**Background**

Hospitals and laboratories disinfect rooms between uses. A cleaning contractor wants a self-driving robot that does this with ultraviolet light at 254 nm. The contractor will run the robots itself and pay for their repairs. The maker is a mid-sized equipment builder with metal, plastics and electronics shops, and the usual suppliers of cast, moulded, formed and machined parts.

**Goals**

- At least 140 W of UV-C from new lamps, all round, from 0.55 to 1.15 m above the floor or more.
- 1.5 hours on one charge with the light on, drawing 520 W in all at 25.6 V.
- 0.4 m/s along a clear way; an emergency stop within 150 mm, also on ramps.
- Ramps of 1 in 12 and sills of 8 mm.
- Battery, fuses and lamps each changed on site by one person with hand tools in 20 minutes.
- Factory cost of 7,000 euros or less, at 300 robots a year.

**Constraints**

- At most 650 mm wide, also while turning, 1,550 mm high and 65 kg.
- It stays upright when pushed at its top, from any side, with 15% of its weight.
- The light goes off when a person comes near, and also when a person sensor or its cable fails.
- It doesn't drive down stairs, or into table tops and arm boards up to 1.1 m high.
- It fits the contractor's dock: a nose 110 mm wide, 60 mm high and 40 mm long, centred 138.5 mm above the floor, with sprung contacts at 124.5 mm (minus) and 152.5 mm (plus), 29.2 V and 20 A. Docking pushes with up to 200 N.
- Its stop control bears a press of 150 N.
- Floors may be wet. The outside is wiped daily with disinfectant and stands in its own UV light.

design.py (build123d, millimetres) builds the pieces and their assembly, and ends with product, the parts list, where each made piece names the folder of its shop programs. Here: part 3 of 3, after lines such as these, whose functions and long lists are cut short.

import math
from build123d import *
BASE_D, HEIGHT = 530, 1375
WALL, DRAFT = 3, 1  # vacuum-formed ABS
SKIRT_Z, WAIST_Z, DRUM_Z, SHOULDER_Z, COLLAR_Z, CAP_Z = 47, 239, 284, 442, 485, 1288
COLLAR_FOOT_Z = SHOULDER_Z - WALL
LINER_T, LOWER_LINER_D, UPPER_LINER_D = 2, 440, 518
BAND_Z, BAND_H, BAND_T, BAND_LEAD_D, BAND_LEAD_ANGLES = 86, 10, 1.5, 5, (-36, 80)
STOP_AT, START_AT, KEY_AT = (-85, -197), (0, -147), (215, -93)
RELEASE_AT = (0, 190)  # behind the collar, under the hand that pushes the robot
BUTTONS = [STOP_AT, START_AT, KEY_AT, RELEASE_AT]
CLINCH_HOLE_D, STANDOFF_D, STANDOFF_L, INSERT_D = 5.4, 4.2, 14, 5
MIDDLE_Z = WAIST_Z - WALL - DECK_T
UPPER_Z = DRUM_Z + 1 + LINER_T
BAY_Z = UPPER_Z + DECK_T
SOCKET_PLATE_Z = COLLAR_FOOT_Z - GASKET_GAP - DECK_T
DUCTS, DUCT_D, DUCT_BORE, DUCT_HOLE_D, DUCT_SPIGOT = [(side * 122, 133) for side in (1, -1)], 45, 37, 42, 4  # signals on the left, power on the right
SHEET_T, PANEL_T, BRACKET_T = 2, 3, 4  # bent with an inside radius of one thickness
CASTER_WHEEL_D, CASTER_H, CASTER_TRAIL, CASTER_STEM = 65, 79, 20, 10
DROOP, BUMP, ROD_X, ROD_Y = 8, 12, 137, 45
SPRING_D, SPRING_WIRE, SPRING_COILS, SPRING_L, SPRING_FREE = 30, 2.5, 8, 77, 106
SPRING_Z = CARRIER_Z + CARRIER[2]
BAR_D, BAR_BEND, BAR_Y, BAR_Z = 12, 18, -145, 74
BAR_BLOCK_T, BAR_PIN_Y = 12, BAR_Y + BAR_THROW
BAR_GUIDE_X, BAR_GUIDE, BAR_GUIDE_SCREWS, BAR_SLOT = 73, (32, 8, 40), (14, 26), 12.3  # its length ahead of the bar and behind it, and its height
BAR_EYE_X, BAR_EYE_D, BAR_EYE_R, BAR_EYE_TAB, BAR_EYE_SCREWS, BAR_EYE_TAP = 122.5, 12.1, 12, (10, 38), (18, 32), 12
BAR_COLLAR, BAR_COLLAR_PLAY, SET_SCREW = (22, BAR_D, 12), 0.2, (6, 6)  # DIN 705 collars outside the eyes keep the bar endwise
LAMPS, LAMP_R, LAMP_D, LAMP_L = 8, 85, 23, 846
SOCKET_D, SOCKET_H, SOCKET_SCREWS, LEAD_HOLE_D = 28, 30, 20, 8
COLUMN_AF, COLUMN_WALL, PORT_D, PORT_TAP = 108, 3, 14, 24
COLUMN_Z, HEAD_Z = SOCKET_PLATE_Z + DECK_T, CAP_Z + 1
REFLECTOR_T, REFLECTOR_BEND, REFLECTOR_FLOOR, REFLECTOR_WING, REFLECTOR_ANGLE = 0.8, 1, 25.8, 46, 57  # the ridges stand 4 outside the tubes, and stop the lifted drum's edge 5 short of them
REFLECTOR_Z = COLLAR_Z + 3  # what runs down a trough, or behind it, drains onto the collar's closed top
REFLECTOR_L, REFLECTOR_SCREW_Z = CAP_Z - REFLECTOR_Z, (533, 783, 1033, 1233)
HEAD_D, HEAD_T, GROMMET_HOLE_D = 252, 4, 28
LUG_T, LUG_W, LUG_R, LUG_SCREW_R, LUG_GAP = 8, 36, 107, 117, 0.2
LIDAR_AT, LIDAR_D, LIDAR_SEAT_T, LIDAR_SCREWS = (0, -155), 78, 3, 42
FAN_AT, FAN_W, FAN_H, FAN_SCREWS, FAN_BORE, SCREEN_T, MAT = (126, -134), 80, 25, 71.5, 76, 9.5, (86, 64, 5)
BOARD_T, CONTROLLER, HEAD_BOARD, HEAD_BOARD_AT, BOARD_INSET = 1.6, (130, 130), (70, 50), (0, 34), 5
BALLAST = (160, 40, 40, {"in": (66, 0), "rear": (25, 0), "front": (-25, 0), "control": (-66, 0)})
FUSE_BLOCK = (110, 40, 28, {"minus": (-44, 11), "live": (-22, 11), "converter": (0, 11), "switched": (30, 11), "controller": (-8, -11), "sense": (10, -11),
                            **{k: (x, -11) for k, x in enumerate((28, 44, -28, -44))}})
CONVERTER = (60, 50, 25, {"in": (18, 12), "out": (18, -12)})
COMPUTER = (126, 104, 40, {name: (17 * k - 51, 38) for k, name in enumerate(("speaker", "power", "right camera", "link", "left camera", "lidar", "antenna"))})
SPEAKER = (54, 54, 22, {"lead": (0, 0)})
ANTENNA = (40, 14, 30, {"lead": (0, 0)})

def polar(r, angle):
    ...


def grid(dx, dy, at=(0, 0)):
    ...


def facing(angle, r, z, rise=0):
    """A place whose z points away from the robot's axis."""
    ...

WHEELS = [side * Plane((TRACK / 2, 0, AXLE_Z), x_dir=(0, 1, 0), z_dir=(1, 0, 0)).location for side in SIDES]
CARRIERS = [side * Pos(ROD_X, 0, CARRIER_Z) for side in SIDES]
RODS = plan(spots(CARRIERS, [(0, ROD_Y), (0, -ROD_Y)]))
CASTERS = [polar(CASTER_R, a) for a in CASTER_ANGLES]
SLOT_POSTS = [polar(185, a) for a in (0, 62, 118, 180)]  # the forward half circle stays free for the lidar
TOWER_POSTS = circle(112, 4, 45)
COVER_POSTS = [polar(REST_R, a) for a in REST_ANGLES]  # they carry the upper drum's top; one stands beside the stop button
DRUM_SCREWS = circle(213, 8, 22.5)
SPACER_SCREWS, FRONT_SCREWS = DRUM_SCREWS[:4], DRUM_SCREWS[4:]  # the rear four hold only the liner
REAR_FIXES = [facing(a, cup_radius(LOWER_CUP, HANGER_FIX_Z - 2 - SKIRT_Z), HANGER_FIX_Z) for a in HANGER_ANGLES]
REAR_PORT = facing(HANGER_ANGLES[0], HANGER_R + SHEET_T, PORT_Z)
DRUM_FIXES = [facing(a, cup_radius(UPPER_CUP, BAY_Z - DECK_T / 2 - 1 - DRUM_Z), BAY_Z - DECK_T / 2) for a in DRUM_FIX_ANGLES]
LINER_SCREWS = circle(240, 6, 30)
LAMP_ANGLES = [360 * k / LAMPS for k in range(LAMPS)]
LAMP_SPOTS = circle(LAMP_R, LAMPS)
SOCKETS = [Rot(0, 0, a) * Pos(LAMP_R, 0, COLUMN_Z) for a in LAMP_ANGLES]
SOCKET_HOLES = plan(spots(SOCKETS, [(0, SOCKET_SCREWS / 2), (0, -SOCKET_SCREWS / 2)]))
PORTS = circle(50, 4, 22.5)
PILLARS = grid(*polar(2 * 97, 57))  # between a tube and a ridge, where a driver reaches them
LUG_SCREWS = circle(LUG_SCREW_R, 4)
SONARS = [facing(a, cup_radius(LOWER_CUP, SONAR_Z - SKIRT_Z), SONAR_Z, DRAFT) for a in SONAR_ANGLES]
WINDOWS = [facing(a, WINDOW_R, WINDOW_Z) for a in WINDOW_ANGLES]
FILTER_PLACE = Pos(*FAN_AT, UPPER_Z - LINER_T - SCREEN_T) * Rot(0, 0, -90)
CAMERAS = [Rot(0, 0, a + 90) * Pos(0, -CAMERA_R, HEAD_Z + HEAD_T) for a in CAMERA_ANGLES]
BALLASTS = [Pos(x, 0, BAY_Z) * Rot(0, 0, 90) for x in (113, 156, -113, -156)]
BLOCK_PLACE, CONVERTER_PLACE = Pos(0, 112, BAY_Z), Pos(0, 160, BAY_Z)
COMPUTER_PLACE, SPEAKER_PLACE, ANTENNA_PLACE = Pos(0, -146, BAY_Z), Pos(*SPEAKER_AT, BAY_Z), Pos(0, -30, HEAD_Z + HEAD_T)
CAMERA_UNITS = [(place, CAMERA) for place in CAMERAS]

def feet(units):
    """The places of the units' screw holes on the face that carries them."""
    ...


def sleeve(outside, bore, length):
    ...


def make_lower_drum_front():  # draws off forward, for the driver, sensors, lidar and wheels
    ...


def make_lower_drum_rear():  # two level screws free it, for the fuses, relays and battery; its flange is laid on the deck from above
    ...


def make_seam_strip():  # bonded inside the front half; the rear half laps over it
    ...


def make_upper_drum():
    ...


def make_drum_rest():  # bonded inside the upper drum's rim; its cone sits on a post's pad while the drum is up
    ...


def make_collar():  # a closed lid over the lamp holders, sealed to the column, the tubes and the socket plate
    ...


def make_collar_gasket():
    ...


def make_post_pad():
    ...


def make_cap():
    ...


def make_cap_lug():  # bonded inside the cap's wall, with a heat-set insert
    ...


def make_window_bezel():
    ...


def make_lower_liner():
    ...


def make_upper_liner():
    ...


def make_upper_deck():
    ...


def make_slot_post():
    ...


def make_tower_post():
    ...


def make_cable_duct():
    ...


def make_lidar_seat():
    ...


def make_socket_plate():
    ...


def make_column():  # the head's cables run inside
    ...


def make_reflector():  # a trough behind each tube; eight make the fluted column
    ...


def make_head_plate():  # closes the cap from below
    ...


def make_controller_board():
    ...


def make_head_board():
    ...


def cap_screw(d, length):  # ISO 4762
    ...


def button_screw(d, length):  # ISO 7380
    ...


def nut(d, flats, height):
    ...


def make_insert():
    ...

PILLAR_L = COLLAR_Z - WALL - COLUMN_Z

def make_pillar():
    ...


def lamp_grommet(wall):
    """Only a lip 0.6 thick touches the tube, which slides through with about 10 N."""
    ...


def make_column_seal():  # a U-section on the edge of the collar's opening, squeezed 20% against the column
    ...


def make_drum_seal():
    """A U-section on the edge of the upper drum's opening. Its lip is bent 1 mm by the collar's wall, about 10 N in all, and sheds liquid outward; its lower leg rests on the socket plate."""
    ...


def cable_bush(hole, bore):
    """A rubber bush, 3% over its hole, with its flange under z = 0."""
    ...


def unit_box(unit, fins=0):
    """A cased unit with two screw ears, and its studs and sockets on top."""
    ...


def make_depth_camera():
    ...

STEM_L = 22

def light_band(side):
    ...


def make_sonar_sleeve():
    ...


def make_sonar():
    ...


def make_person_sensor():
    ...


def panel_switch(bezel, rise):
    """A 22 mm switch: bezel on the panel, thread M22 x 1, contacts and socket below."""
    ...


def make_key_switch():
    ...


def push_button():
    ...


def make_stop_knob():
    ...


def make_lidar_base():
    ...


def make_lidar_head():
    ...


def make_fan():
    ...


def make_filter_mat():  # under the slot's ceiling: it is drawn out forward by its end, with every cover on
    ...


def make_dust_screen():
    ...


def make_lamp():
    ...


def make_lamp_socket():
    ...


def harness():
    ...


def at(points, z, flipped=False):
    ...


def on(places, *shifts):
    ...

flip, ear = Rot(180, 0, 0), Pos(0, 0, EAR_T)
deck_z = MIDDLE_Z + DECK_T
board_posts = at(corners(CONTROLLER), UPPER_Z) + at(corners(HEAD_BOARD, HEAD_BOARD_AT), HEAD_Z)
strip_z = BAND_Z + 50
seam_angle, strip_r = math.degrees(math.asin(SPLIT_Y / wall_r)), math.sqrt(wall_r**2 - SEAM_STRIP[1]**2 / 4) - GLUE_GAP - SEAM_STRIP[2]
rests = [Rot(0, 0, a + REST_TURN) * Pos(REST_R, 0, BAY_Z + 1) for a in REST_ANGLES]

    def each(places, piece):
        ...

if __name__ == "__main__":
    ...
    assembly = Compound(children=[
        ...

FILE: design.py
        Pos(*LIDAR_AT, deck_z) * make_lidar_seat(),  # Lidar seat-1
        Pos(*LIDAR_AT, WAIST_Z) * make_lidar_base(),  # Lidar base-1
        Pos(*LIDAR_AT, WAIST_Z) * make_lidar_head(),  # Lidar head-1
        *each(at(grid(LIDAR_SCREWS, LIDAR_SCREWS, LIDAR_AT), MIDDLE_Z, True), cap_screw(3, 14)),  # Lidar screw
        *each(at(SLOT_POSTS, deck_z), make_slot_post()),  # Slot post
        *each(at(SLOT_POSTS, MIDDLE_Z, True) + at(SLOT_POSTS, BAY_Z), cap_screw(8, 20)),  # Slot screw
        *each(at(DUCTS, deck_z), make_cable_duct()),  # Cable duct
        Pos(0, 0, SKIRT_Z) * make_lower_drum_front(),  # Lower drum front-1
        Pos(0, 0, SKIRT_Z) * make_lower_drum_rear(),  # Lower drum rear-1
        *each([facing(a, strip_r, strip_z, DRAFT) for a in (seam_angle, 180 - seam_angle)], make_seam_strip()),  # Seam strip
        Pos(0, 0, BAND_Z) * light_band(-1),  # Front light band-1
        Pos(0, 0, BAND_Z) * light_band(1),  # Rear light band-1
        *each(SONARS, make_sonar_sleeve()),  # Sonar sleeve
        *each(SONARS, make_sonar()),  # Sonar
        *each(REAR_FIXES, button_screw(4, 10)),  # Rear cover screw
        *each(at(SPACER_SCREWS, deck_z), sleeve(10, 4.3, WALL)),  # Liner spacer
        Pos(0, 0, WAIST_Z) * make_lower_liner(),  # Lower liner-1
        *each(at(DRUM_SCREWS, WAIST_Z + LINER_T), button_screw(4, 12)),  # Drum screw
        Pos(0, 0, UPPER_Z - LINER_T) * make_upper_liner(),  # Upper liner-1
        *each(at(LINER_SCREWS, UPPER_Z - LINER_T, True), button_screw(4, 8)),  # Liner screw
        Pos(0, 0, UPPER_Z) * make_upper_deck(),  # Upper deck-1
        *each(at(TOWER_POSTS + COVER_POSTS, BAY_Z), make_tower_post()),  # Tower post
        *each(at(COVER_POSTS, SOCKET_PLATE_Z), make_post_pad()),  # Post pad
        *each(BALLASTS, unit_box(BALLAST)),  # Ballast

        BLOCK_PLACE * unit_box(FUSE_BLOCK),  # Fuse block-1
        CONVERTER_PLACE * unit_box(CONVERTER, 3),  # Converter-1
        COMPUTER_PLACE * unit_box(COMPUTER, 15),  # Computer-1
        SPEAKER_PLACE * unit_box(SPEAKER),  # Speaker-1
        FILTER_PLACE * make_dust_screen(),  # Dust screen-1
        FILTER_PLACE * make_filter_mat(),  # Filter mat-1
        Pos(*FAN_AT, BAY_Z) * make_fan(),  # Fan-1
        *each(at(grid(FAN_SCREWS, FAN_SCREWS, FAN_AT), BAY_Z + FAN_H), cap_screw(4, 40)),  # Fan screw
        *each(board_posts, sleeve(STANDOFF_D, 3, STANDOFF_L)),  # Standoff
        Pos(0, 0, UPPER_Z + STANDOFF_L) * make_controller_board(),  # Controller board-1
        *each(on(board_posts, Pos(0, 0, STANDOFF_L + BOARD_T)), button_screw(3, 6)),  # Board screw
        Pos(0, 0, SOCKET_PLATE_Z) * make_socket_plate(),  # Socket plate-1
        *each(at(LAMP_SPOTS, SOCKET_PLATE_Z), cable_bush(LEAD_HOLE_D, 5)),  # Lamp lead bush
        *each(SOCKETS, make_lamp_socket()),  # Lamp socket
        *each(at(SOCKET_HOLES, SOCKET_PLATE_Z, True), cap_screw(3, 12)),  # Socket screw
        Pos(0, 0, COLUMN_Z) * make_column(),  # Column-1
        *each(at(PORTS, SOCKET_PLATE_Z, True) + at(PORTS, HEAD_Z + HEAD_T), cap_screw(6, 25)),  # Column screw
        Pos(0, 0, DRUM_Z) * make_upper_drum(),  # Upper drum-1
        Pos(0, 0, SHOULDER_Z - WALL) * make_drum_seal(),  # Drum seal-1
        *each(rests, make_drum_rest()),  # Drum rest
        *each(DRUM_FIXES, button_screw(3, 10)),  # Upper drum screw
        Pos(*STOP_AT, SHOULDER_Z) * panel_switch(30, 2),  # Stop switch-1
        Pos(*STOP_AT, SHOULDER_Z) * make_stop_knob(),  # Stop knob-1
        Pos(*START_AT, SHOULDER_Z) * push_button(),  # Start button-1
        Pos(*KEY_AT, SHOULDER_Z) * make_key_switch(),  # Key switch-1
        Pos(*RELEASE_AT, SHOULDER_Z) * push_button(),  # Release button-1
        *each(at(BUTTONS, SHOULDER_Z - WALL, True) + [REAR_PORT * Pos(0, 0, -SHEET_T) * flip], nut(22, 26, 4)),  # Panel nut
        *each(at(PILLARS, COLUMN_Z), make_pillar()),  # Pillar
        Pos(0, 0, COLUMN_Z) * make_collar_gasket(),  # Collar gasket-1
        Pos(0, 0, COLLAR_FOOT_Z) * make_collar(),  # Collar-1
        Pos(0, 0, COLLAR_Z - WALL) * make_column_seal(),  # Column seal-1
        *each(at(LAMP_SPOTS, COLLAR_Z - WALL), lamp_grommet(WALL)),  # Collar grommet
        *each(at(PILLARS, COLLAR_Z), button_screw(4, 10)),  # Collar screw
        *each([facing(a, COLUMN_AF / 2, REFLECTOR_Z + REFLECTOR_L / 2) for a in LAMP_ANGLES], make_reflector()),  # Reflector
        *each([facing(a, COLUMN_AF / 2 + REFLECTOR_T, z) for a in LAMP_ANGLES for z in REFLECTOR_SCREW_Z], button_screw(3, 5)),  # Reflector screw
        *each(on(SOCKETS, Pos(0, 0, SOCKET_H)), make_lamp()),  # UV lamp
        Pos(0, 0, HEAD_Z) * make_head_plate(),  # Head plate-1
        *each(at(LAMP_SPOTS, HEAD_Z), lamp_grommet(HEAD_T)),  # Lamp grommet
        Pos(*HEAD_BOARD_AT, HEAD_Z + STANDOFF_L) * make_head_board(),  # Head board-1
        ANTENNA_PLACE * unit_box(ANTENNA),  # Antenna-1
        *each(CAMERAS, make_depth_camera()),  # Depth camera
        *each(on(feet(CAMERA_UNITS), ear), button_screw(4, 6)),  # Camera screw
        Pos(0, 0, CAP_Z) * make_cap(),  # Cap-1
        *each([Rot(0, 0, 90 * k) * Pos(LUG_SCREW_R, 0, HEAD_Z + HEAD_T) for k in range(4)], make_cap_lug()),  # Cap lug
        *each(at(LUG_SCREWS, HEAD_Z + HEAD_T, True), make_insert()),  # Insert
        *each(WINDOWS, make_window_bezel()),  # Window bezel
        *each(WINDOWS, make_person_sensor()),  # Person sensor
        *each(at(LUG_SCREWS, HEAD_Z, True), button_screw(4, 12)),  # Cap screw
    ])

    def copies(name, first, last=None):
        return [f"{name}-{k}" for k in (range(1, first + 1) if last is None else range(first, last + 1))]

    def made(name, material, finish):
        return {name: {"folder": name.lower().replace(" ", "_").replace("-", "_"), "material": material, "finish": finish}}

    def bought(name, finish, material, grams, *threads):
        return {"bought": name, "finish": finish, "material": material, "grams": grams, **({"threads": list(threads)} if threads else {})}

    def thread(male, d, pitch, z0, z1, x=0, y=0):
        return {"male": male, "d": d, "pitch": pitch, "from": [x, y, z0], "to": [x, y, z1]}

    def put(names, way_in=(0, 0, 1), travel=60):
        return {"put": [names] if isinstance(names, str) else names, "from": list(way_in), "travel": travel}

    def group(name, *steps):
        return {"group": name, "steps": list(steps)}

    def first(*names):
        return {"put": list(names)}

    def pairs(a, b, how):
        return [[p, q, how] for p, q in zip(a, b * len(a) if len(b) == 1 else b)]

    def outward(place, sign=1):
        return [round(sign * v, 6) for v in Plane(place).z_dir]

    UP, DOWN, FRONT, REAR = (0, 0, 1), (0, 0, -1), (0, -1, 0), (0, 1, 0)
    WHITE, BLACK, STEEL, ALU = "#d9d9e3 paint", "#1b1b1d paint", "mild steel S235", "aluminium 6061-T6"
    CASTER, LIDAR = "twin-wheel swivel castor 65 mm, M10 stem, 40 kg", "time-of-flight lidar 20 m with scan motor, 5 V 2 W"
    HUB = "hub servo motor wheel 165 x 45, 24 V 160 W, 8 N m, with 1400-line encoder, spring-applied brake 5 N m and non-marking rubber tread"
    FILTER = "fan filter 80 mm with slide-out mat and M4 inserts"
    STOP = "emergency stop switch 22 mm, latching, 2 NC, 24 V 3 A"
    PANEL_THREAD = thread(True, 22, 1, 0, -14)
    SIDE_NAMES, CASTER_NAMES = ("left", "right"), ("front", "left rear", "right rear")

    def wheel_steps(n):
        """A hub motor wheel is clamped in its carrier, and lowered onto its rods."""
        side = SIDE_NAMES[n - 1]
        return [
            group(side + " unit", first(f"Wheel carrier-{n}"), put(copies("Bush", 2 * n - 1, 2 * n), UP, 35), put(copies("Bush", 2 * n + 3, 2 * n + 4), DOWN, 35),
                  put([f"Motor shaft-{n}", f"Motor shell-{n}", f"Tyre-{n}"], UP, 130), put(f"Shaft clamp-{n}", UP, 90), put(copies("Clamp screw", 4 * n - 3, 4 * n), UP, 30)),
            put(f"@{side} unit", UP, 240)]

    def sonar_steps(n):
        return [put(f"Sonar sleeve-{n}", outward(SONARS[n - 1]), 25), put(f"Sonar-{n}", outward(SONARS[n - 1]), 40)]

    product = {
        "name": "UV-C disinfection robot",
        "yearly": 300,
        "pieces": {
            **made("Lower drum front", "ABS", WHITE), **made("Lower drum rear", "ABS", WHITE),  # the paint shields the ABS from the lamps
            **made("Upper drum", "ABS", WHITE), **made("Collar", "ABS", WHITE), **made("Cap", "ABS", WHITE), **made("Post pad", "rubber NR", "black rubber"),
            **made("Cap lug", "ABS", "white plastic"), **made("Drum rest", "ABS", "white plastic"), **made("Collar gasket", "foam", "light grey rubber"),  # closed-cell EPDM
            **made("Cover hanger", STEEL, "zinc steel"), **made("Battery gate", STEEL, "zinc steel"), **made("Battery runner", "acetal (POM)", "white plastic"),
            **made("Seam strip", "ABS", "white plastic"), **made("Window bezel", "ABS", "#26241f plastic"),
            **made("Lower liner", "ABS", "#3a3c40 plastic"), **made("Upper liner", "ABS", "#3a3c40 plastic"),
            **made("Base plate", STEEL, "black paint"), **made("Bumper carrier", STEEL, "black paint"), **made("Rear bumper carrier", STEEL, "black paint"), **made("Caster bracket", ALU, "aluminium"),
            **made("Anti-roll bar", STEEL, "zinc steel"), **made("Bar guide", "acetal (POM)", "white plastic"), **made("Bar eye", "acetal (POM)", "white plastic"), **made("Battery stop", "ABS", "white plastic"),
            **made("Battery tray", STEEL, "zinc steel"), **made("Battery strap", STEEL, "zinc steel"), **made("Relay panel", STEEL, "zinc steel"), **made("Battery pad", "foam", "black rubber"),
            **made("Charging stand", STEEL, "zinc steel"), **made("Charging block", "ABS", "#a9a8ae plastic"), **made("Charging contact", "copper", "nickel"),
            **made("Middle deck", ALU, "aluminium"), **made("Upper deck", ALU, "aluminium"), **made("Lidar seat", ALU, "aluminium"),
            **made("Lower post", ALU, "aluminium"), **made("Slot post", ALU, BLACK), **made("Tower post", ALU, "aluminium"), **made("Cable duct", ALU, BLACK),
            **made("Guide rod", "hardened shaft steel", "steel"), **made("Wheel carrier", ALU, "aluminium"), **made("Shaft clamp", ALU, "aluminium"),
            **made("Spring seat", ALU, "aluminium"), **made("Spring", "spring steel", "blackened steel"), **made("Stop washer", "rubber NR", "black rubber"),
            **made("Socket plate", ALU, "aluminium"), **made("Column", "aluminium 6063-T6", "aluminium"), **made("Reflector", "aluminium 1050-H14", "aluminium"),
            **made("Head plate", ALU, "white paint"), **made("Controller board", "FR4", "green plastic"), **made("Head board", "FR4", "green plastic"),
            "Motor shaft": bought(HUB, "blackened steel", "steel", 1600), "Motor shell": bought(HUB, BLACK, "aluminium", 1400), "Tyre": bought(HUB, "black rubber", "rubber NR", 370),
            "Bush": bought("linear ball bushing LM12UU, 12 x 21 x 30", "steel", "steel", 42),
            "Caster stem": bought(CASTER, "zinc steel", "steel", 38, thread(True, CASTER_STEM, 1.5, 0, STEM_L)),
            "Caster fork": bought(CASTER, "black plastic", "PA6-GF30", 60), "Caster wheels": bought(CASTER, "black rubber", "TPU", 115),
            "Bar collar": bought("shaft collar DIN 705 A12", "zinc steel", "steel", 24, thread(False, 6, 1, BAR_D / 2, BAR_COLLAR[0] / 2)), "Set screw": {"bought": "ISO4026 M6x6"},
            "Caster spacer": bought("aluminium spacer 6.6 x 20 x 30", "aluminium", "aluminium", 23),
            "Safety edge": bought("pressure-sensitive safety edge with normally closed contacts, EPDM, 840 long", "black rubber", "rubber EPDM", 130),
            "Rear safety edge": bought("pressure-sensitive safety edge with normally closed contacts, EPDM, 835 long", "black rubber", "rubber EPDM", 129),
            "Front light band": bought("self-adhesive LED light strip in PVC diffuser, 900 long, constant current, 18 to 32 V 4 W", "#4fb0b2 plastic", "PVC", 24),
            "Rear light band": bought("self-adhesive LED light strip in PVC diffuser, 770 long, constant current, 18 to 32 V 4 W", "#4fb0b2 plastic", "PVC", 21),
            "Battery": bought("LiFePO4 battery pack 25.6 V 40 Ah with BMS protection, thermistor, CAN charge gauge, plug and handle", "#2c4f86 plastic", "ABS", 10000),
            "Motor driver": bought("two-axis servo driver 20 to 36 V, 2 x 15 A, 30 A peak, CAN, two torque-off inputs that first brake the motors for 0.1 s (safe stop 1), brake outputs with release input, separate logic supply", BLACK, "aluminium", 430),
            "Main fuse": bought("fuse box 32 V with MIDI fuses 40 A and 30 A and blade fuse 3 A", "black plastic", "PA6", 45),
            "Busbar": bought("busbar 3 x M5, 100 A", "black plastic", "PA6", 50),
            "Relay": bought("DC power relay 80 A, coil 18 to 32 V 2 W", "black plastic", "PBT", 110),
            "Precharge resistor": bought("aluminium-housed resistor 100 ohm 25 W", "aluminium", "aluminium", 14),
            "Charge diode": bought("dual ideal-diode module 60 V 30 A with input-present signal", "aluminium", "aluminium", 110),
            "IO module": bought("CAN I/O module with ultrasonic inputs, 9 to 36 V 2 W", "dark grey plastic", "ABS", 110),
            "Cliff sensor": bought("time-of-flight cliff sensor, window slanted 35 degrees, contact closed while it sees the floor, 5 V", "black plastic", "ABS", 14),
            "Depth camera": bought("time-of-flight depth camera 70 x 60 degrees, lens slanted 35 degrees, 0.1 to 2.5 m, USB 5 V 1 W", "black plastic", "PC", 18),
            "Sonar": bought("ultrasonic sensor 40 kHz, 5 V", "#55565c plastic", "ABS", 14),
            "Sonar sleeve": bought("rubber sleeve for ultrasonic sensor, 30 mm hole", "#2c2d33 rubber", "rubber EPDM", 8),
            "Lidar base": bought(LIDAR, "black plastic", "ABS", 120, *[thread(False, 3, 0.5, 0, 7, x, y) for x, y in grid(LIDAR_SCREWS, LIDAR_SCREWS)]),
            "Lidar head": bought(LIDAR, "black plastic", "PC", 70),
            "Ballast": bought("electronic ballast for two 51 W UV-C tubes, 20 to 32 V DC in, with inrush limiter, enable input and lamp-fault output", "aluminium", "aluminium", 620),
            "Fuse block": bought("blade fuse block with two plus buses and a minus bus, 8-way, 32 V", "black plastic", "PA6", 170),
            "Converter": bought("DC-DC converter 12 V 5 A, input 18 to 36 V", "aluminium", "aluminium", 130),
            "Computer": bought("fanless navigation computer with Wi-Fi, 12 V 25 W", "dark grey paint", "aluminium", 800),
            "Speaker": bought("boxed speaker 4 ohm 3 W", "black plastic", "ABS", 70),
            "Fan": bought("fan 80 x 25, 24 V 2 W, for 12 to 32 V", "black plastic", "PBT", 80),
            "Dust screen": bought(FILTER, "black plastic", "PA6", 22, *[thread(False, 4, 0.7, 0, SCREEN_T, x, y) for x, y in grid(FAN_SCREWS, FAN_SCREWS)]),
            "Filter mat": bought(FILTER, "dark grey rubber", "foam", 1),
            "Antenna": bought("dual-band Wi-Fi antenna", "black plastic", "ABS", 15),
            "Stop switch": bought(STOP, "dark grey plastic", "PA6", 40, PANEL_THREAD), "Stop knob": bought(STOP, "#a52a35 plastic", "PA6", 15),
            "Start button": bought("push button switch 22 mm, 24 V 2 A", "stainless steel", "stainless steel", 35, PANEL_THREAD),
            "Release button": bought("momentary push button switch 22 mm, spring return, 1 NO and 1 NC, 24 V 2 A", "stainless steel", "stainless steel", 35, PANEL_THREAD),
            "Charging socket": bought("keyed two-pole charging socket 22 mm, 32 V 10 A", "stainless steel", "brass", 35, PANEL_THREAD),
            "Key switch": bought("key switch 22 mm, 24 V 2 A", "stainless steel", "stainless steel", 45, PANEL_THREAD),
            "Panel nut": bought("panel nut M22 x 1", "zinc steel", "brass", 7, thread(False, 22, 1, 0, 4)),
            "UV lamp": bought("germicidal UV-C lamp in quartz jacket 23 x 846, G10q, 51 W", "#8adade plastic", "glass", 125),
            "Lamp socket": bought("ceramic lamp holder G10q", "white plastic", "ceramic", 26, *[thread(False, 3, 0.5, 0, 8, 0, side * SOCKET_SCREWS / 2) for side in (1, -1)]),
            "Lamp grommet": bought("thin-lip silicone grommet 23 x 28 for a 4 mm wall", "white rubber", "silicone", 2),
            "Collar grommet": bought("thin-lip silicone grommet 23 x 28 for a 3 mm wall", "white rubber", "silicone", 2),
            "Column seal": bought("silicone U-section edge seal for a 3 mm wall, 370 long", "white rubber", "silicone", 10),
            "Drum seal": bought("silicone U-section edge seal with wiper lip for a 3 mm wall, joined to a ring of 229", "white rubber", "silicone", 28),
            "Lead grommet": bought("rubber grommet 9 x 12", "black rubber", "rubber EPDM", 1),
            "Cable bush": bought("rubber cable bush 19 x 24", "black rubber", "rubber EPDM", 2), "Lamp lead bush": bought("silicone cable bush 5 x 8", "white rubber", "silicone", 0.3),
            "Liner spacer": bought("nylon spacer 4.3 x 10 x 3", "black plastic", "PA6", 0.2), "Cable ring": bought("cable guide ring 13 x 61", "black plastic", "PA6", 5),
            "Ring lug": bought("angled crimp ring terminal M4, 6 mm2", "copper", "copper", 2),
            "Person sensor": bought("PIR motion sensor with Fresnel window, 5 V, 5 m; its contact opens on motion or loss of power", "#35302a plastic", "ABS", 18),
            "Pillar": bought("hex pillar M4 x 45, male-female", "brass", "brass", 19, thread(True, 4, 0.7, 0, -8), thread(False, 4, 0.7, PILLAR_L, PILLAR_L - 10)),
            **{name: {"bought": "ISO7380 M4x8"} for name in ("Bumper screw", "Wall screw", "Unit screw", "Liner screw", "Ring screw", "Hanger screw")},
            "Driver screw": {"bought": "ISO7380 M4x6"}, "Camera screw": {"bought": "ISO7380 M4x6"},
            "Bracket screw": {"bought": "ISO4762 M6x45"}, "Guide screw": {"bought": "ISO4762 M5x45"}, "Eye screw": {"bought": "ISO4762 M4x20"},
            "Stand screw": {"bought": "ISO7380 M5x10"}, "Floor screw": {"bought": "ISO7380 M5x8"}, "Panel screw": {"bought": "ISO7380 M5x8"},
            "Rear cover screw": {"bought": "ISO7380 M4x10", "finish": "stainless steel"}, "Upper drum screw": {"bought": "ISO7380 M3x10", "finish": "stainless steel"},
            "Rod foot screw": bought("flanged button head screw M6 x 16", "blackened steel", "steel", 5, thread(True, 6, 1, 0, -16)),
            "Thumb screw": bought("knurled thumb screw DIN 464 M5 x 10", "zinc steel", "steel", 15, thread(True, 5, 0.8, 0, -10)),
            "Board screw": {"bought": "ISO7380 M3x6", "finish": "stainless steel"}, "Reflector screw": {"bought": "ISO7380 M3x5", "finish": "stainless steel"},
            "Drum screw": {"bought": "ISO7380 M4x12", "finish": "blackened steel"}, "Cap screw": {"bought": "ISO7380 M4x12"}, "Collar screw": {"bought": "ISO7380 M4x10"},
            "Post screw": {"bought": "ISO7380 M6x16"}, "Clamp screw": {"bought": "ISO4762 M4x16", "finish": "stainless steel"}, "Column screw": {"bought": "ISO4762 M6x25"},
            "Slot screw": {"bought": "ISO4762 M8x20"}, "Fan screw": {"bought": "ISO4762 M4x40"}, "Lidar screw": {"bought": "ISO4762 M3x14"}, "Socket screw": {"bought": "ISO4762 M3x12"},
            "Deck screw": {"bought": "ISO10642 M6x20"}, "Rod head screw": {"bought": "ISO10642 M6x30"}, "Runner screw": {"bought": "ISO10642 M6x16"}, "Block screw": {"bought": "TAPPING 3.5x13"},
            "Caster nut": {"bought": "ISO7040 M10"}, "Contact nut": {"bought": "ISO4032 M4"}, "Contact stud": {"bought": "STUD M4x18"},
            "Clinch nut": {"bought": "CLINCH M4"}, "Standoff": {"bought": "STANDOFF M3x14"}, "Hanger standoff": {"bought": "STANDOFF M4x6"}, "Insert": {"bought": "INSERT M4x8"},
        },
        "bodies": {
            "frame": ["Base plate-1"],
            **{f"{side} carrier": [f"{name}-{n}" for name in ("Wheel carrier", "Shaft clamp", "Motor shaft", "Bar eye")] + copies("Eye screw", 2 * n - 1, 2 * n)
               + copies("Bush", 2 * n - 1, 2 * n) + copies("Bush", 2 * n + 3, 2 * n + 4) + copies("Clamp screw", 4 * n - 3, 4 * n) for n, side in enumerate(SIDE_NAMES, 1)},
            **{f"{side} wheel": [f"Motor shell-{n}", f"Tyre-{n}"] for n, side in enumerate(SIDE_NAMES, 1)},
            **{f"{name} fork": [f"Caster fork-{n}"] for n, name in enumerate(CASTER_NAMES, 1)},
            **{f"{name} caster": [f"Caster wheels-{n}"] for n, name in enumerate(CASTER_NAMES, 1)},
            "anti-roll bar": ["Anti-roll bar-1", *copies("Bar collar", 2), *copies("Set screw", 2)],
            "lidar head": ["Lidar head-1"],
        },
        # Every metal thread of the frame, suspension and tower takes medium threadlocker; screws that touch ABS, which it would craze, have a nylon patch.
        "joins": [
            ["Safety edge-1", "Bumper carrier-1", "glue"], ["Rear safety edge-1", "Rear bumper carrier-1", "glue"],
            ["Front light band-1", "Lower drum front-1", "glue"], ["Rear light band-1", "Lower drum rear-1", "glue"],
            *pairs(copies("Seam strip", 2), ["Lower drum front-1"], "glue"), *pairs(copies("Post pad", 4), copies("Tower post", 5, 8), "glue"),
            *pairs(copies("Stop washer", 4), ["Base plate-1"], "glue"), *pairs(copies("Stop washer", 5, 8), copies("Spring seat", 4), "glue"),
            ["Battery stop-1", "Battery tray-1", "glue"], ["Battery pad-1", "Battery gate-1", "glue"], *pairs(copies("Drum rest", 4), ["Upper drum-1"], "glue"), ["Collar gasket-1", "Socket plate-1", "glue"],
            *pairs(copies("Cap lug", 4), ["Cap-1"], "glue"), *pairs(copies("Window bezel", 4), ["Cap-1"], "glue"), *pairs(copies("Person sensor", 4), copies("Window bezel", 4), "glue"),
            *pairs(copies("Bush", 8), [f"Wheel carrier-{k // 2 % 2 + 1}" for k in range(8)], "glue"), *pairs(copies("Sonar", 4), copies("Sonar sleeve", 4), "press"),
            *pairs(copies("Cable bush", 3), ["Middle deck-1", "Socket plate-1", "Head plate-1"], "press"), *pairs(copies("Lamp lead bush", LAMPS), ["Socket plate-1"], "press"),
            # Held by a lip or barb behind the wall
            *pairs(copies("Lead grommet", 2), ["Base plate-1"], "press"), *pairs(copies("Lamp grommet", LAMPS), ["Head plate-1"], "press"),
            *pairs(copies("Collar grommet", LAMPS), ["Collar-1"], "press"), ["Column seal-1", "Collar-1", "press"], ["Drum seal-1", "Upper drum-1", "press"],
            *pairs(copies("Sonar sleeve", 4), [f"Lower drum {end}-1" for end in ("front", "front", "rear", "front")], "press"),
            # Self-clinching: the sheet flows into an undercut, which isn't drawn
            *pairs(copies("Clinch nut", 10), ["Battery tray-1"] * 2 + ["Relay panel-1"] * 8, "press"), *pairs(copies("Hanger standoff", 2), copies("Cover hanger", 2), "press"),
            *pairs(copies("Contact stud", 4), [f"Charging contact-{k // 2 + 1}" for k in range(4)], "press"),
            *pairs(copies("Standoff", 8), ["Upper deck-1"] * 4 + ["Head plate-1"] * 4, "press"),
            *pairs(copies("Insert", 4), copies("Cap lug", 4), "press"),  # knurled, and set hot
            *pairs(copies("UV lamp", LAMPS), copies("Lamp socket", LAMPS), "press"),  # plugged into spring contacts, and pulled by hand
        ],
        "joints": [
            *[{"name": f"{side} suspension", "type": "slide", "on": "frame", "moves": f"{side} carrier", "at": list(place.position), "axis": list(UP), "range": [-DROOP, BUMP]}  # up over a sill, down into a dip
              for side, place in zip(SIDE_NAMES, CARRIERS)],
            *[{"name": f"{side} wheel", "type": "hinge", "on": f"{side} carrier", "moves": f"{side} wheel", "at": list(place.position), "axis": [1, 0, 0]}
              for side, place in zip(SIDE_NAMES, WHEELS)],
            *[{"name": f"{name} swivel", "type": "hinge", "on": "frame", "moves": f"{name} fork", "at": [x, y, CASTER_H - 10], "axis": list(UP)}
              for name, (x, y) in zip(CASTER_NAMES, CASTERS)],
            *[{"name": f"{name} caster", "type": "hinge", "on": f"{name} fork", "moves": f"{name} caster", "at": [x, y + CASTER_TRAIL, CASTER_WHEEL_D / 2], "axis": [1, 0, 0]}
              for name, (x, y) in zip(CASTER_NAMES, CASTERS)],
            {"name": "anti-roll bar", "type": "hinge", "on": "left carrier", "moves": "anti-roll bar", "at": [BAR_EYE_X, BAR_PIN_Y, BAR_Z], "axis": [1, 0, 0]},
            {"name": "lidar", "type": "hinge", "on": "frame", "moves": "lidar head", "at": [*LIDAR_AT, WAIST_Z + 21], "axis": list(UP)},
        ],
        "loops": [
            {"between": ["frame", "anti-roll bar"], "type": "slot", "along": list(REAR), "at": [BAR_GUIDE_X, BAR_Y, BAR_Z], "axis": [1, 0, 0]},
            {"between": ["anti-roll bar", "right carrier"], "at": [-BAR_EYE_X, BAR_PIN_Y, BAR_Z], "axis": [1, 0, 0]},
        ],
        "stops": [stop for n, side in enumerate(SIDE_NAMES, 1) for stop in (
            {"joint": f"{side} suspension", "at": BUMP, "between": [f"Wheel carrier-{n}", f"Stop washer-{2 * n + 4}"]},
            {"joint": f"{side} suspension", "at": -DROOP, "between": [f"Wheel carrier-{n}", f"Stop washer-{2 * n}"]})],
        "springs": [{"copy": f"Spring-{k + 1}", "from": [f"{SIDE_NAMES[k // 2]} carrier", [x, y, SPRING_Z]], "to": ["frame", [x, y, SPRING_Z + SPRING_L]]} for k, (x, y) in enumerate(RODS)],
        "drives": [  # direct drive: a 5 degree ramp at 0.3 m/s2 asks 3.1 N m of each wheel, a 10 mm sill 4.3 for the casters and 7.1 for the tyre; 0.45 m/s is 313 degrees a second
            *[{"joint": f"{side} wheel", "by": [f"Motor shaft-{n}", f"Motor shell-{n}"], "rated": 8, "peak": 15, "speed": 1200, "brake": True} for n, side in enumerate(SIDE_NAMES, 1)],
            {"joint": "lidar", "by": ["Lidar base-1", "Lidar head-1"], "rated": 0.01, "peak": 0.02, "speed": 3600, "brake": False},
        ],
        "tools": [{"on": "Column-1", "at": [0, 0, (COLLAR_Z + CAP_Z) / 2], "payload_kg": 0}],  # the middle of the lamp tower; it carries no load
        "rolls": {"along": list(FRONT), "wheels": [*[[f"{side} wheel", f"Tyre-{n}"] for n, side in enumerate(SIDE_NAMES, 1)],
                                                   *[[f"{name} caster", f"Caster wheels-{n}"] for n, name in enumerate(CASTER_NAMES, 1)]]},
        # Rails (25.6 V, 29.2 V at the end of a charge; every load on them is rated to 32 V or more):
        #   main, 40 A   battery's plug > main fuse > main relay (Relay-2); return by the busbar; 6 mm2
        #   key, 3 A   fuse beside the main fuse > power duct > controller's plug > key switch > the main relay's coil, and nothing else
        #   drive, 20 A peak   main relay > two drive relays in series (Relay-1, Relay-5) > motor driver > three phases of 2.5 mm2 to each wheel: 14 A for 8 N m, 26 A at a third of the voltage for 15 N m
        #                Relay-1 closes first, and charges the driver's 2000 uF with 0.3 A through the resistor across Relay-5, which closes 0.6 s later on under 2 V.
        #   lamps, 18 A   main relay > power duct > two lamp relays in series (Relay-3, Relay-4) > fuse block, 4 x 7.5 A > four ballasts > four cores to each of eight sockets
        #   logic, 5 A   fuse block > controller board (5 V for itself, the head board and the cliff sensors; battery voltage for coils, brake release, fan, I/O module and the driver's logic);
        #                fuse block > converter > computer, 12 V 2.5 A
        #   charge, 29.2 V 20 A   upper contact, or the rear socket (10 A) > charge diode > 30 A fuse > battery; the lower contact and the socket's minus join the driver's return.
        #                No relay lies in it: a flat or switched-off robot charges, and the pack can't feed the bare contacts.
        # Signals:
        #   encoders and Hall sensors > motor driver; driver and the battery's gauge > I/O module > controller by CAN; controller, lidar and depth cameras (5 V by USB), speaker and antenna > computer
        #   four sonars, both light bands and the charge diode's dock signal > I/O module; start button, fan, and the ballasts' enable and fault lines > controller
        # Stops:
        #   Each of the stop button's two contacts breaks one drive relay, one of the driver's two torque-off inputs and one lamp relay. The controller reads both contacts back.
        #   When its torque-off inputs fall, the driver lets the brakes close and brakes the motors with 2 N m each for 0.1 s, then cuts their torque.
        #   Each drive relay has its own timer on the controller board, and opens 0.2 s late, so that the driver is fed until then.
        #   A lead with a 1 A inline fuse reports the drive rail. Before each start it must fall with both relays off, and rise slowly with Relay-1 on: a welded relay fails one of these.
        #   Person loop: the four sensors' closed contacts in series > head board > column > both lamp relays' drivers. A person, a pulled plug or a dead sensor opens it.
        #   The ballasts' enable line is a third way off. A 1 A way of the fuse block reports the lamp bus, and each relay is proved open before the lamps strike.
        #   Guard loop: both safety edges, six cliff sensors and the release button's closed contact in series > both drive relays and both torque-off inputs. Nothing bridges it.
        #   After a trip that doesn't clear, the robot calls for help, and is drawn back by hand. Stairs are barred on its map.
        #   They stop it from 0.45 m/s in 100 mm on the level and 120 mm down a ramp of 1 in 12, 100 ms of delay included.
        #   Brake release, 0.8 A: key > main relay > stop button > release button > the driver's release input. It acts only while it is held down, with the key on and the stop button out.
        #   The robot shuts down with a fifth of its charge left. If the pack is dead, the charger in the rear socket feeds the release.
        #   It runs at full speed only while lidar, sonars and cameras show its lane, 600 wide, free for 0.5 m. Else, and in reverse, it creeps at 0.06 m/s, and stops in 7 of the safety edges' 8 mm.
        #   It reverses only along the way that it has just come.
        #   Door jambs lie outside the lane, and sills are taken at 0.2 m/s. The casters climb 10 mm even from rest: 105 N from tyres that carry 360, a friction of 0.29.
        "cables": harness(),
        "order": [
            first("Base plate-1"),
            put(copies("Lead grommet", 2), UP, 15),
            group("bumper", first("Bumper carrier-1"), put("Safety edge-1", FRONT, 280)),
            group("rear bumper", first("Rear bumper carrier-1"), put("Rear safety edge-1", REAR, 280)),
            put("@bumper", DOWN, 20), put("@rear bumper", DOWN, 20), put(copies("Bumper screw", 12), DOWN, 15), put(copies("Caster spacer", 6), UP, 20),
            *[step for n, name in enumerate(CASTER_NAMES, 1) for step in (
                group(name + " caster", first(f"Caster stem-{n}", f"Caster fork-{n}", f"Caster wheels-{n}"), put(f"Caster bracket-{n}", UP, 50), put(f"Caster nut-{n}", UP, 25)),
                put(f"@{name} caster", UP, 90))],
            put(copies("Bracket screw", 6), UP, 50),
            put(copies("Lower post", 4) + copies("Guide rod", 4), UP, 20), put(copies("Post screw", 4) + copies("Rod foot screw", 4), DOWN, 25),
            put(copies("Stop washer", 4), UP, 200),
            *wheel_steps(1), *wheel_steps(2),
            group("tray", first("Battery tray-1"), put(copies("Clinch nut", 2), REAR, 10), put("Battery stop-1", REAR, 10)),
            group("panel", first("Relay panel-1"), put(copies("Clinch nut", 3, 10), FRONT, 10),
                  put(["Main fuse-1", "Busbar-1", *copies("Relay", 2)], REAR, 20), put(copies("Wall screw", 8), REAR, 15)),
            group("hanger 1", first("Cover hanger-1"), put("Hanger standoff-1", outward(REAR_FIXES[0], -1), 10),
                  put("Charging socket-1", outward(REAR_PORT), 55), put("Panel nut-5", outward(REAR_PORT, -1), 55)),
            group("hanger 2", first("Cover hanger-2"), put("Hanger standoff-2", outward(REAR_FIXES[1], -1), 10)),
            group("charger", first("Charging block-1"),
                  *[step for n in (1, 2) for step in (group(f"contact {n}", first(f"Charging contact-{n}"), put(copies("Contact stud", 2 * n - 1, 2 * n), FRONT, 25)), put(f"@contact {n}", FRONT, 40))],
                  put(copies("Contact nut", 4), REAR, 15), put(copies("Ring lug", 2), REAR, 15), put(copies("Contact nut", 5, 6), REAR, 15),
                  put("Charging stand-1", REAR, 20), put(copies("Block screw", 4), REAR, 20)),
            put("@tray", UP, 200), put(copies("Battery runner", 2), UP, 20), put(copies("Runner screw", 6), UP, 25),
            put(copies("Battery strap", 4), UP, 200), put(copies("Floor screw", 4), UP, 15),
            group("bar", first("Anti-roll bar-1"), put(copies("Bar guide", 2), FRONT, 20),
                  *[put(f"{name}-{n}", (side, 0, 0), 30) for name in ("Bar eye", "Bar collar") for n, side in ((1, 1), (2, -1))], put(copies("Set screw", 2), UP, 15)),
            put("@bar", UP, 200), put(copies("Eye screw", 4), FRONT, 25), put(copies("Guide screw", 4), UP, 50),
            put("Motor driver-1", UP, 140), put(copies("Driver screw", 2), FRONT, 15),
            put(["IO module-1", "Charge diode-1"], UP, 200), put(copies("Unit screw", 4), UP, 15),
            put("@charger", UP, 200), put(copies("Stand screw", 2), UP, 15), put("Battery-1", REAR, 380),
            group("gate", first("Battery gate-1"), put("Battery pad-1", FRONT, 10)), put("@gate", REAR, 160), put(copies("Thumb screw", 2), UP, 15),
            put(copies("Spring", 4), UP, 130),
            *[step for n in range(1, 5) for step in (group(f"seat {n}", first(f"Spring seat-{n}"), put(f"Stop washer-{n + 4}", DOWN, 10)), put(f"@seat {n}", UP, 120))],
            group("middle deck", first("Middle deck-1"), put("Lidar seat-1", UP, 10), put(["Lidar base-1", "Lidar head-1"], UP, 10), put(copies("Lidar screw", 4), DOWN, 20),
                  put(copies("Slot post", 4), UP, 10), put(copies("Slot screw", 4), DOWN, 30),
                  put(["Cable bush-1", *copies("Cable ring", 4)], DOWN, 10), put(copies("Ring screw", 4), DOWN, 15),
                  put(["Relay-5", "Precharge resistor-1"], DOWN, 10), put(copies("Unit screw", 39, 42), DOWN, 15),
                  put("@panel", DOWN, 10), put(copies("Panel screw", 2), DOWN, 15), put("@hanger 1", DOWN, 10), put("@hanger 2", DOWN, 10), put(copies("Hanger screw", 4), DOWN, 15)),
            put("@middle deck", UP, 150), put(copies("Rod head screw", 4), UP, 40), put(copies("Deck screw", 4), UP, 30), put(copies("Cable duct", 2), UP, 15),
            group("front cover", first("Lower drum front-1"), put("Front light band-1", UP, 180), put("Seam strip-1", (-1, 0, 0), 15), put("Seam strip-2", (1, 0, 0), 15),
                  *sonar_steps(1), *sonar_steps(2), *sonar_steps(4)),
            group("rear cover", first("Lower drum rear-1"), put("Rear light band-1", REAR, 30), *sonar_steps(3)),
            put("@front cover", FRONT, 330), put(copies("Liner spacer", 4), UP, 10), put("Lower liner-1", UP, 70), put(copies("Drum screw", 8), UP, 20),
            put("@rear cover", REAR, 260), *[put(f"Rear cover screw-{n}", outward(place), 15) for n, place in enumerate(REAR_FIXES, 1)],
            group("upper deck", first("Upper deck-1"), put(copies("Standoff", 4), DOWN, 20),
                  put("Controller board-1", UP, 20), put(copies("Board screw", 4), UP, 15),
                  put([*copies("Ballast", 4), "Fuse block-1", *copies("Relay", 3, 4), "Converter-1", "Computer-1", "Speaker-1", *copies("Cliff sensor", 6)], UP, 20),
                  put(copies("Unit screw", 5, 36), UP, 15),
                  put(copies("Tower post", 8), UP, 20), put(copies("Deck screw", 5, 12), DOWN, 30), put(copies("Post pad", 4), UP, 10),
                  put("Upper liner-1", DOWN, 20), put(copies("Liner screw", 6), DOWN, 15),
                  put(["Dust screen-1", "Filter mat-1"], DOWN, 20), put("Fan-1", UP, 20), put(copies("Fan screw", 4), UP, 45)),
            put("@upper deck", UP, 30), put(copies("Slot screw", 5, 8), UP, 30),
            group("tower", first("Socket plate-1"), put(copies("Lamp socket", LAMPS), UP, 20), put(copies("Socket screw", 2 * LAMPS), DOWN, 20),
                  put(["Cable bush-2", *copies("Lamp lead bush", LAMPS)], DOWN, 10), put("Column-1", UP, 20), put(copies("Column screw", 4), DOWN, 35)),
            put("@tower", UP, 30), put(copies("Deck screw", 13, 16), UP, 30), put(copies("Pillar", 4), UP, 20), put("Collar gasket-1", UP, 870),
            group("collar", first("Collar-1"), put(["Column seal-1", *copies("Collar grommet", LAMPS)], UP, 15)),
            put("@collar", UP, 870), put(copies("Collar screw", 4), UP, 15),
            *[step for k, a in enumerate(LAMP_ANGLES) for step in (put(f"Reflector-{k + 1}", (*polar(1, a), 0), 60), put(copies("Reflector screw", 4 * k + 1, 4 * k + 4), (*polar(1, a), 0), 15))],
            group("upper drum", first("Upper drum-1"), put(["Stop switch-1", "Stop knob-1"], UP, 60), put(["Start button-1", "Key switch-1", "Release button-1"], UP, 60),
                  put(copies("Panel nut", 4), DOWN, 60), put(copies("Drum rest", 4), DOWN, 25), put("Drum seal-1", UP, 15)),
            put("@upper drum", UP, 1020), *[put(f"Upper drum screw-{n}", outward(place), 15) for n, place in enumerate(DRUM_FIXES, 1)],
            group("head", first("Head plate-1"), put(copies("Standoff", 5, 8), DOWN, 20), put(["Cable bush-3", "Antenna-1", *copies("Depth camera", 2)], UP, 15),
                  put(copies("Unit screw", 37, 38) + copies("Camera screw", 4), UP, 15)),
            put("@head", UP, 20), put(copies("Column screw", 5, 8), UP, 35), put("Head board-1", UP, 20), put(copies("Board screw", 5, 8), UP, 15),
            put(copies("Lamp grommet", LAMPS), UP, 30), put(copies("UV lamp", LAMPS), UP, 860),
            group("cap", first("Cap-1"),
                  *[step for n, place in enumerate(WINDOWS, 1) for step in (put(f"Window bezel-{n}", outward(place, -1), 25), put(f"Person sensor-{n}", outward(place, -1), 25))],
                  put(copies("Cap lug", 4), DOWN, 25), put(copies("Insert", 4), DOWN, 20)),
            put("@cap", UP, 70), *[put(name, DOWN, 20) for name in copies("Cap screw", 4)],
        ],
        "show": [
            {"move": {"lidar": 360}, "seconds": 0.6, "steady": True},
            {"light": True, "seconds": 0.6},
            {"move": {"roll": 900, "lidar": 2160}, "seconds": 2.6},
            {"move": {"left suspension": 8, "right suspension": 8, "roll": 1000, "lidar": 2520}, "seconds": 0.6},
            {"move": {"left suspension": 0, "right suspension": 0, "roll": 1100, "lidar": 2880}, "seconds": 0.6},
            {"move": {"front swivel": 180, "left rear swivel": 180, "right rear swivel": -180, "roll": 700, "lidar": 3960}, "seconds": 1.6},
        ],
        "spec": {"size": [BASE_D, BASE_D, HEIGHT], "grams": 55900, "volts": 25.6, "watts": 520, "run_hours": 1.5,
                 "loads": [{"on": "Charging block-1", "newtons": 200, "way": list(REAR)}, {"on": "Stop knob-1", "newtons": 150, "way": list(DOWN)}]},
    }
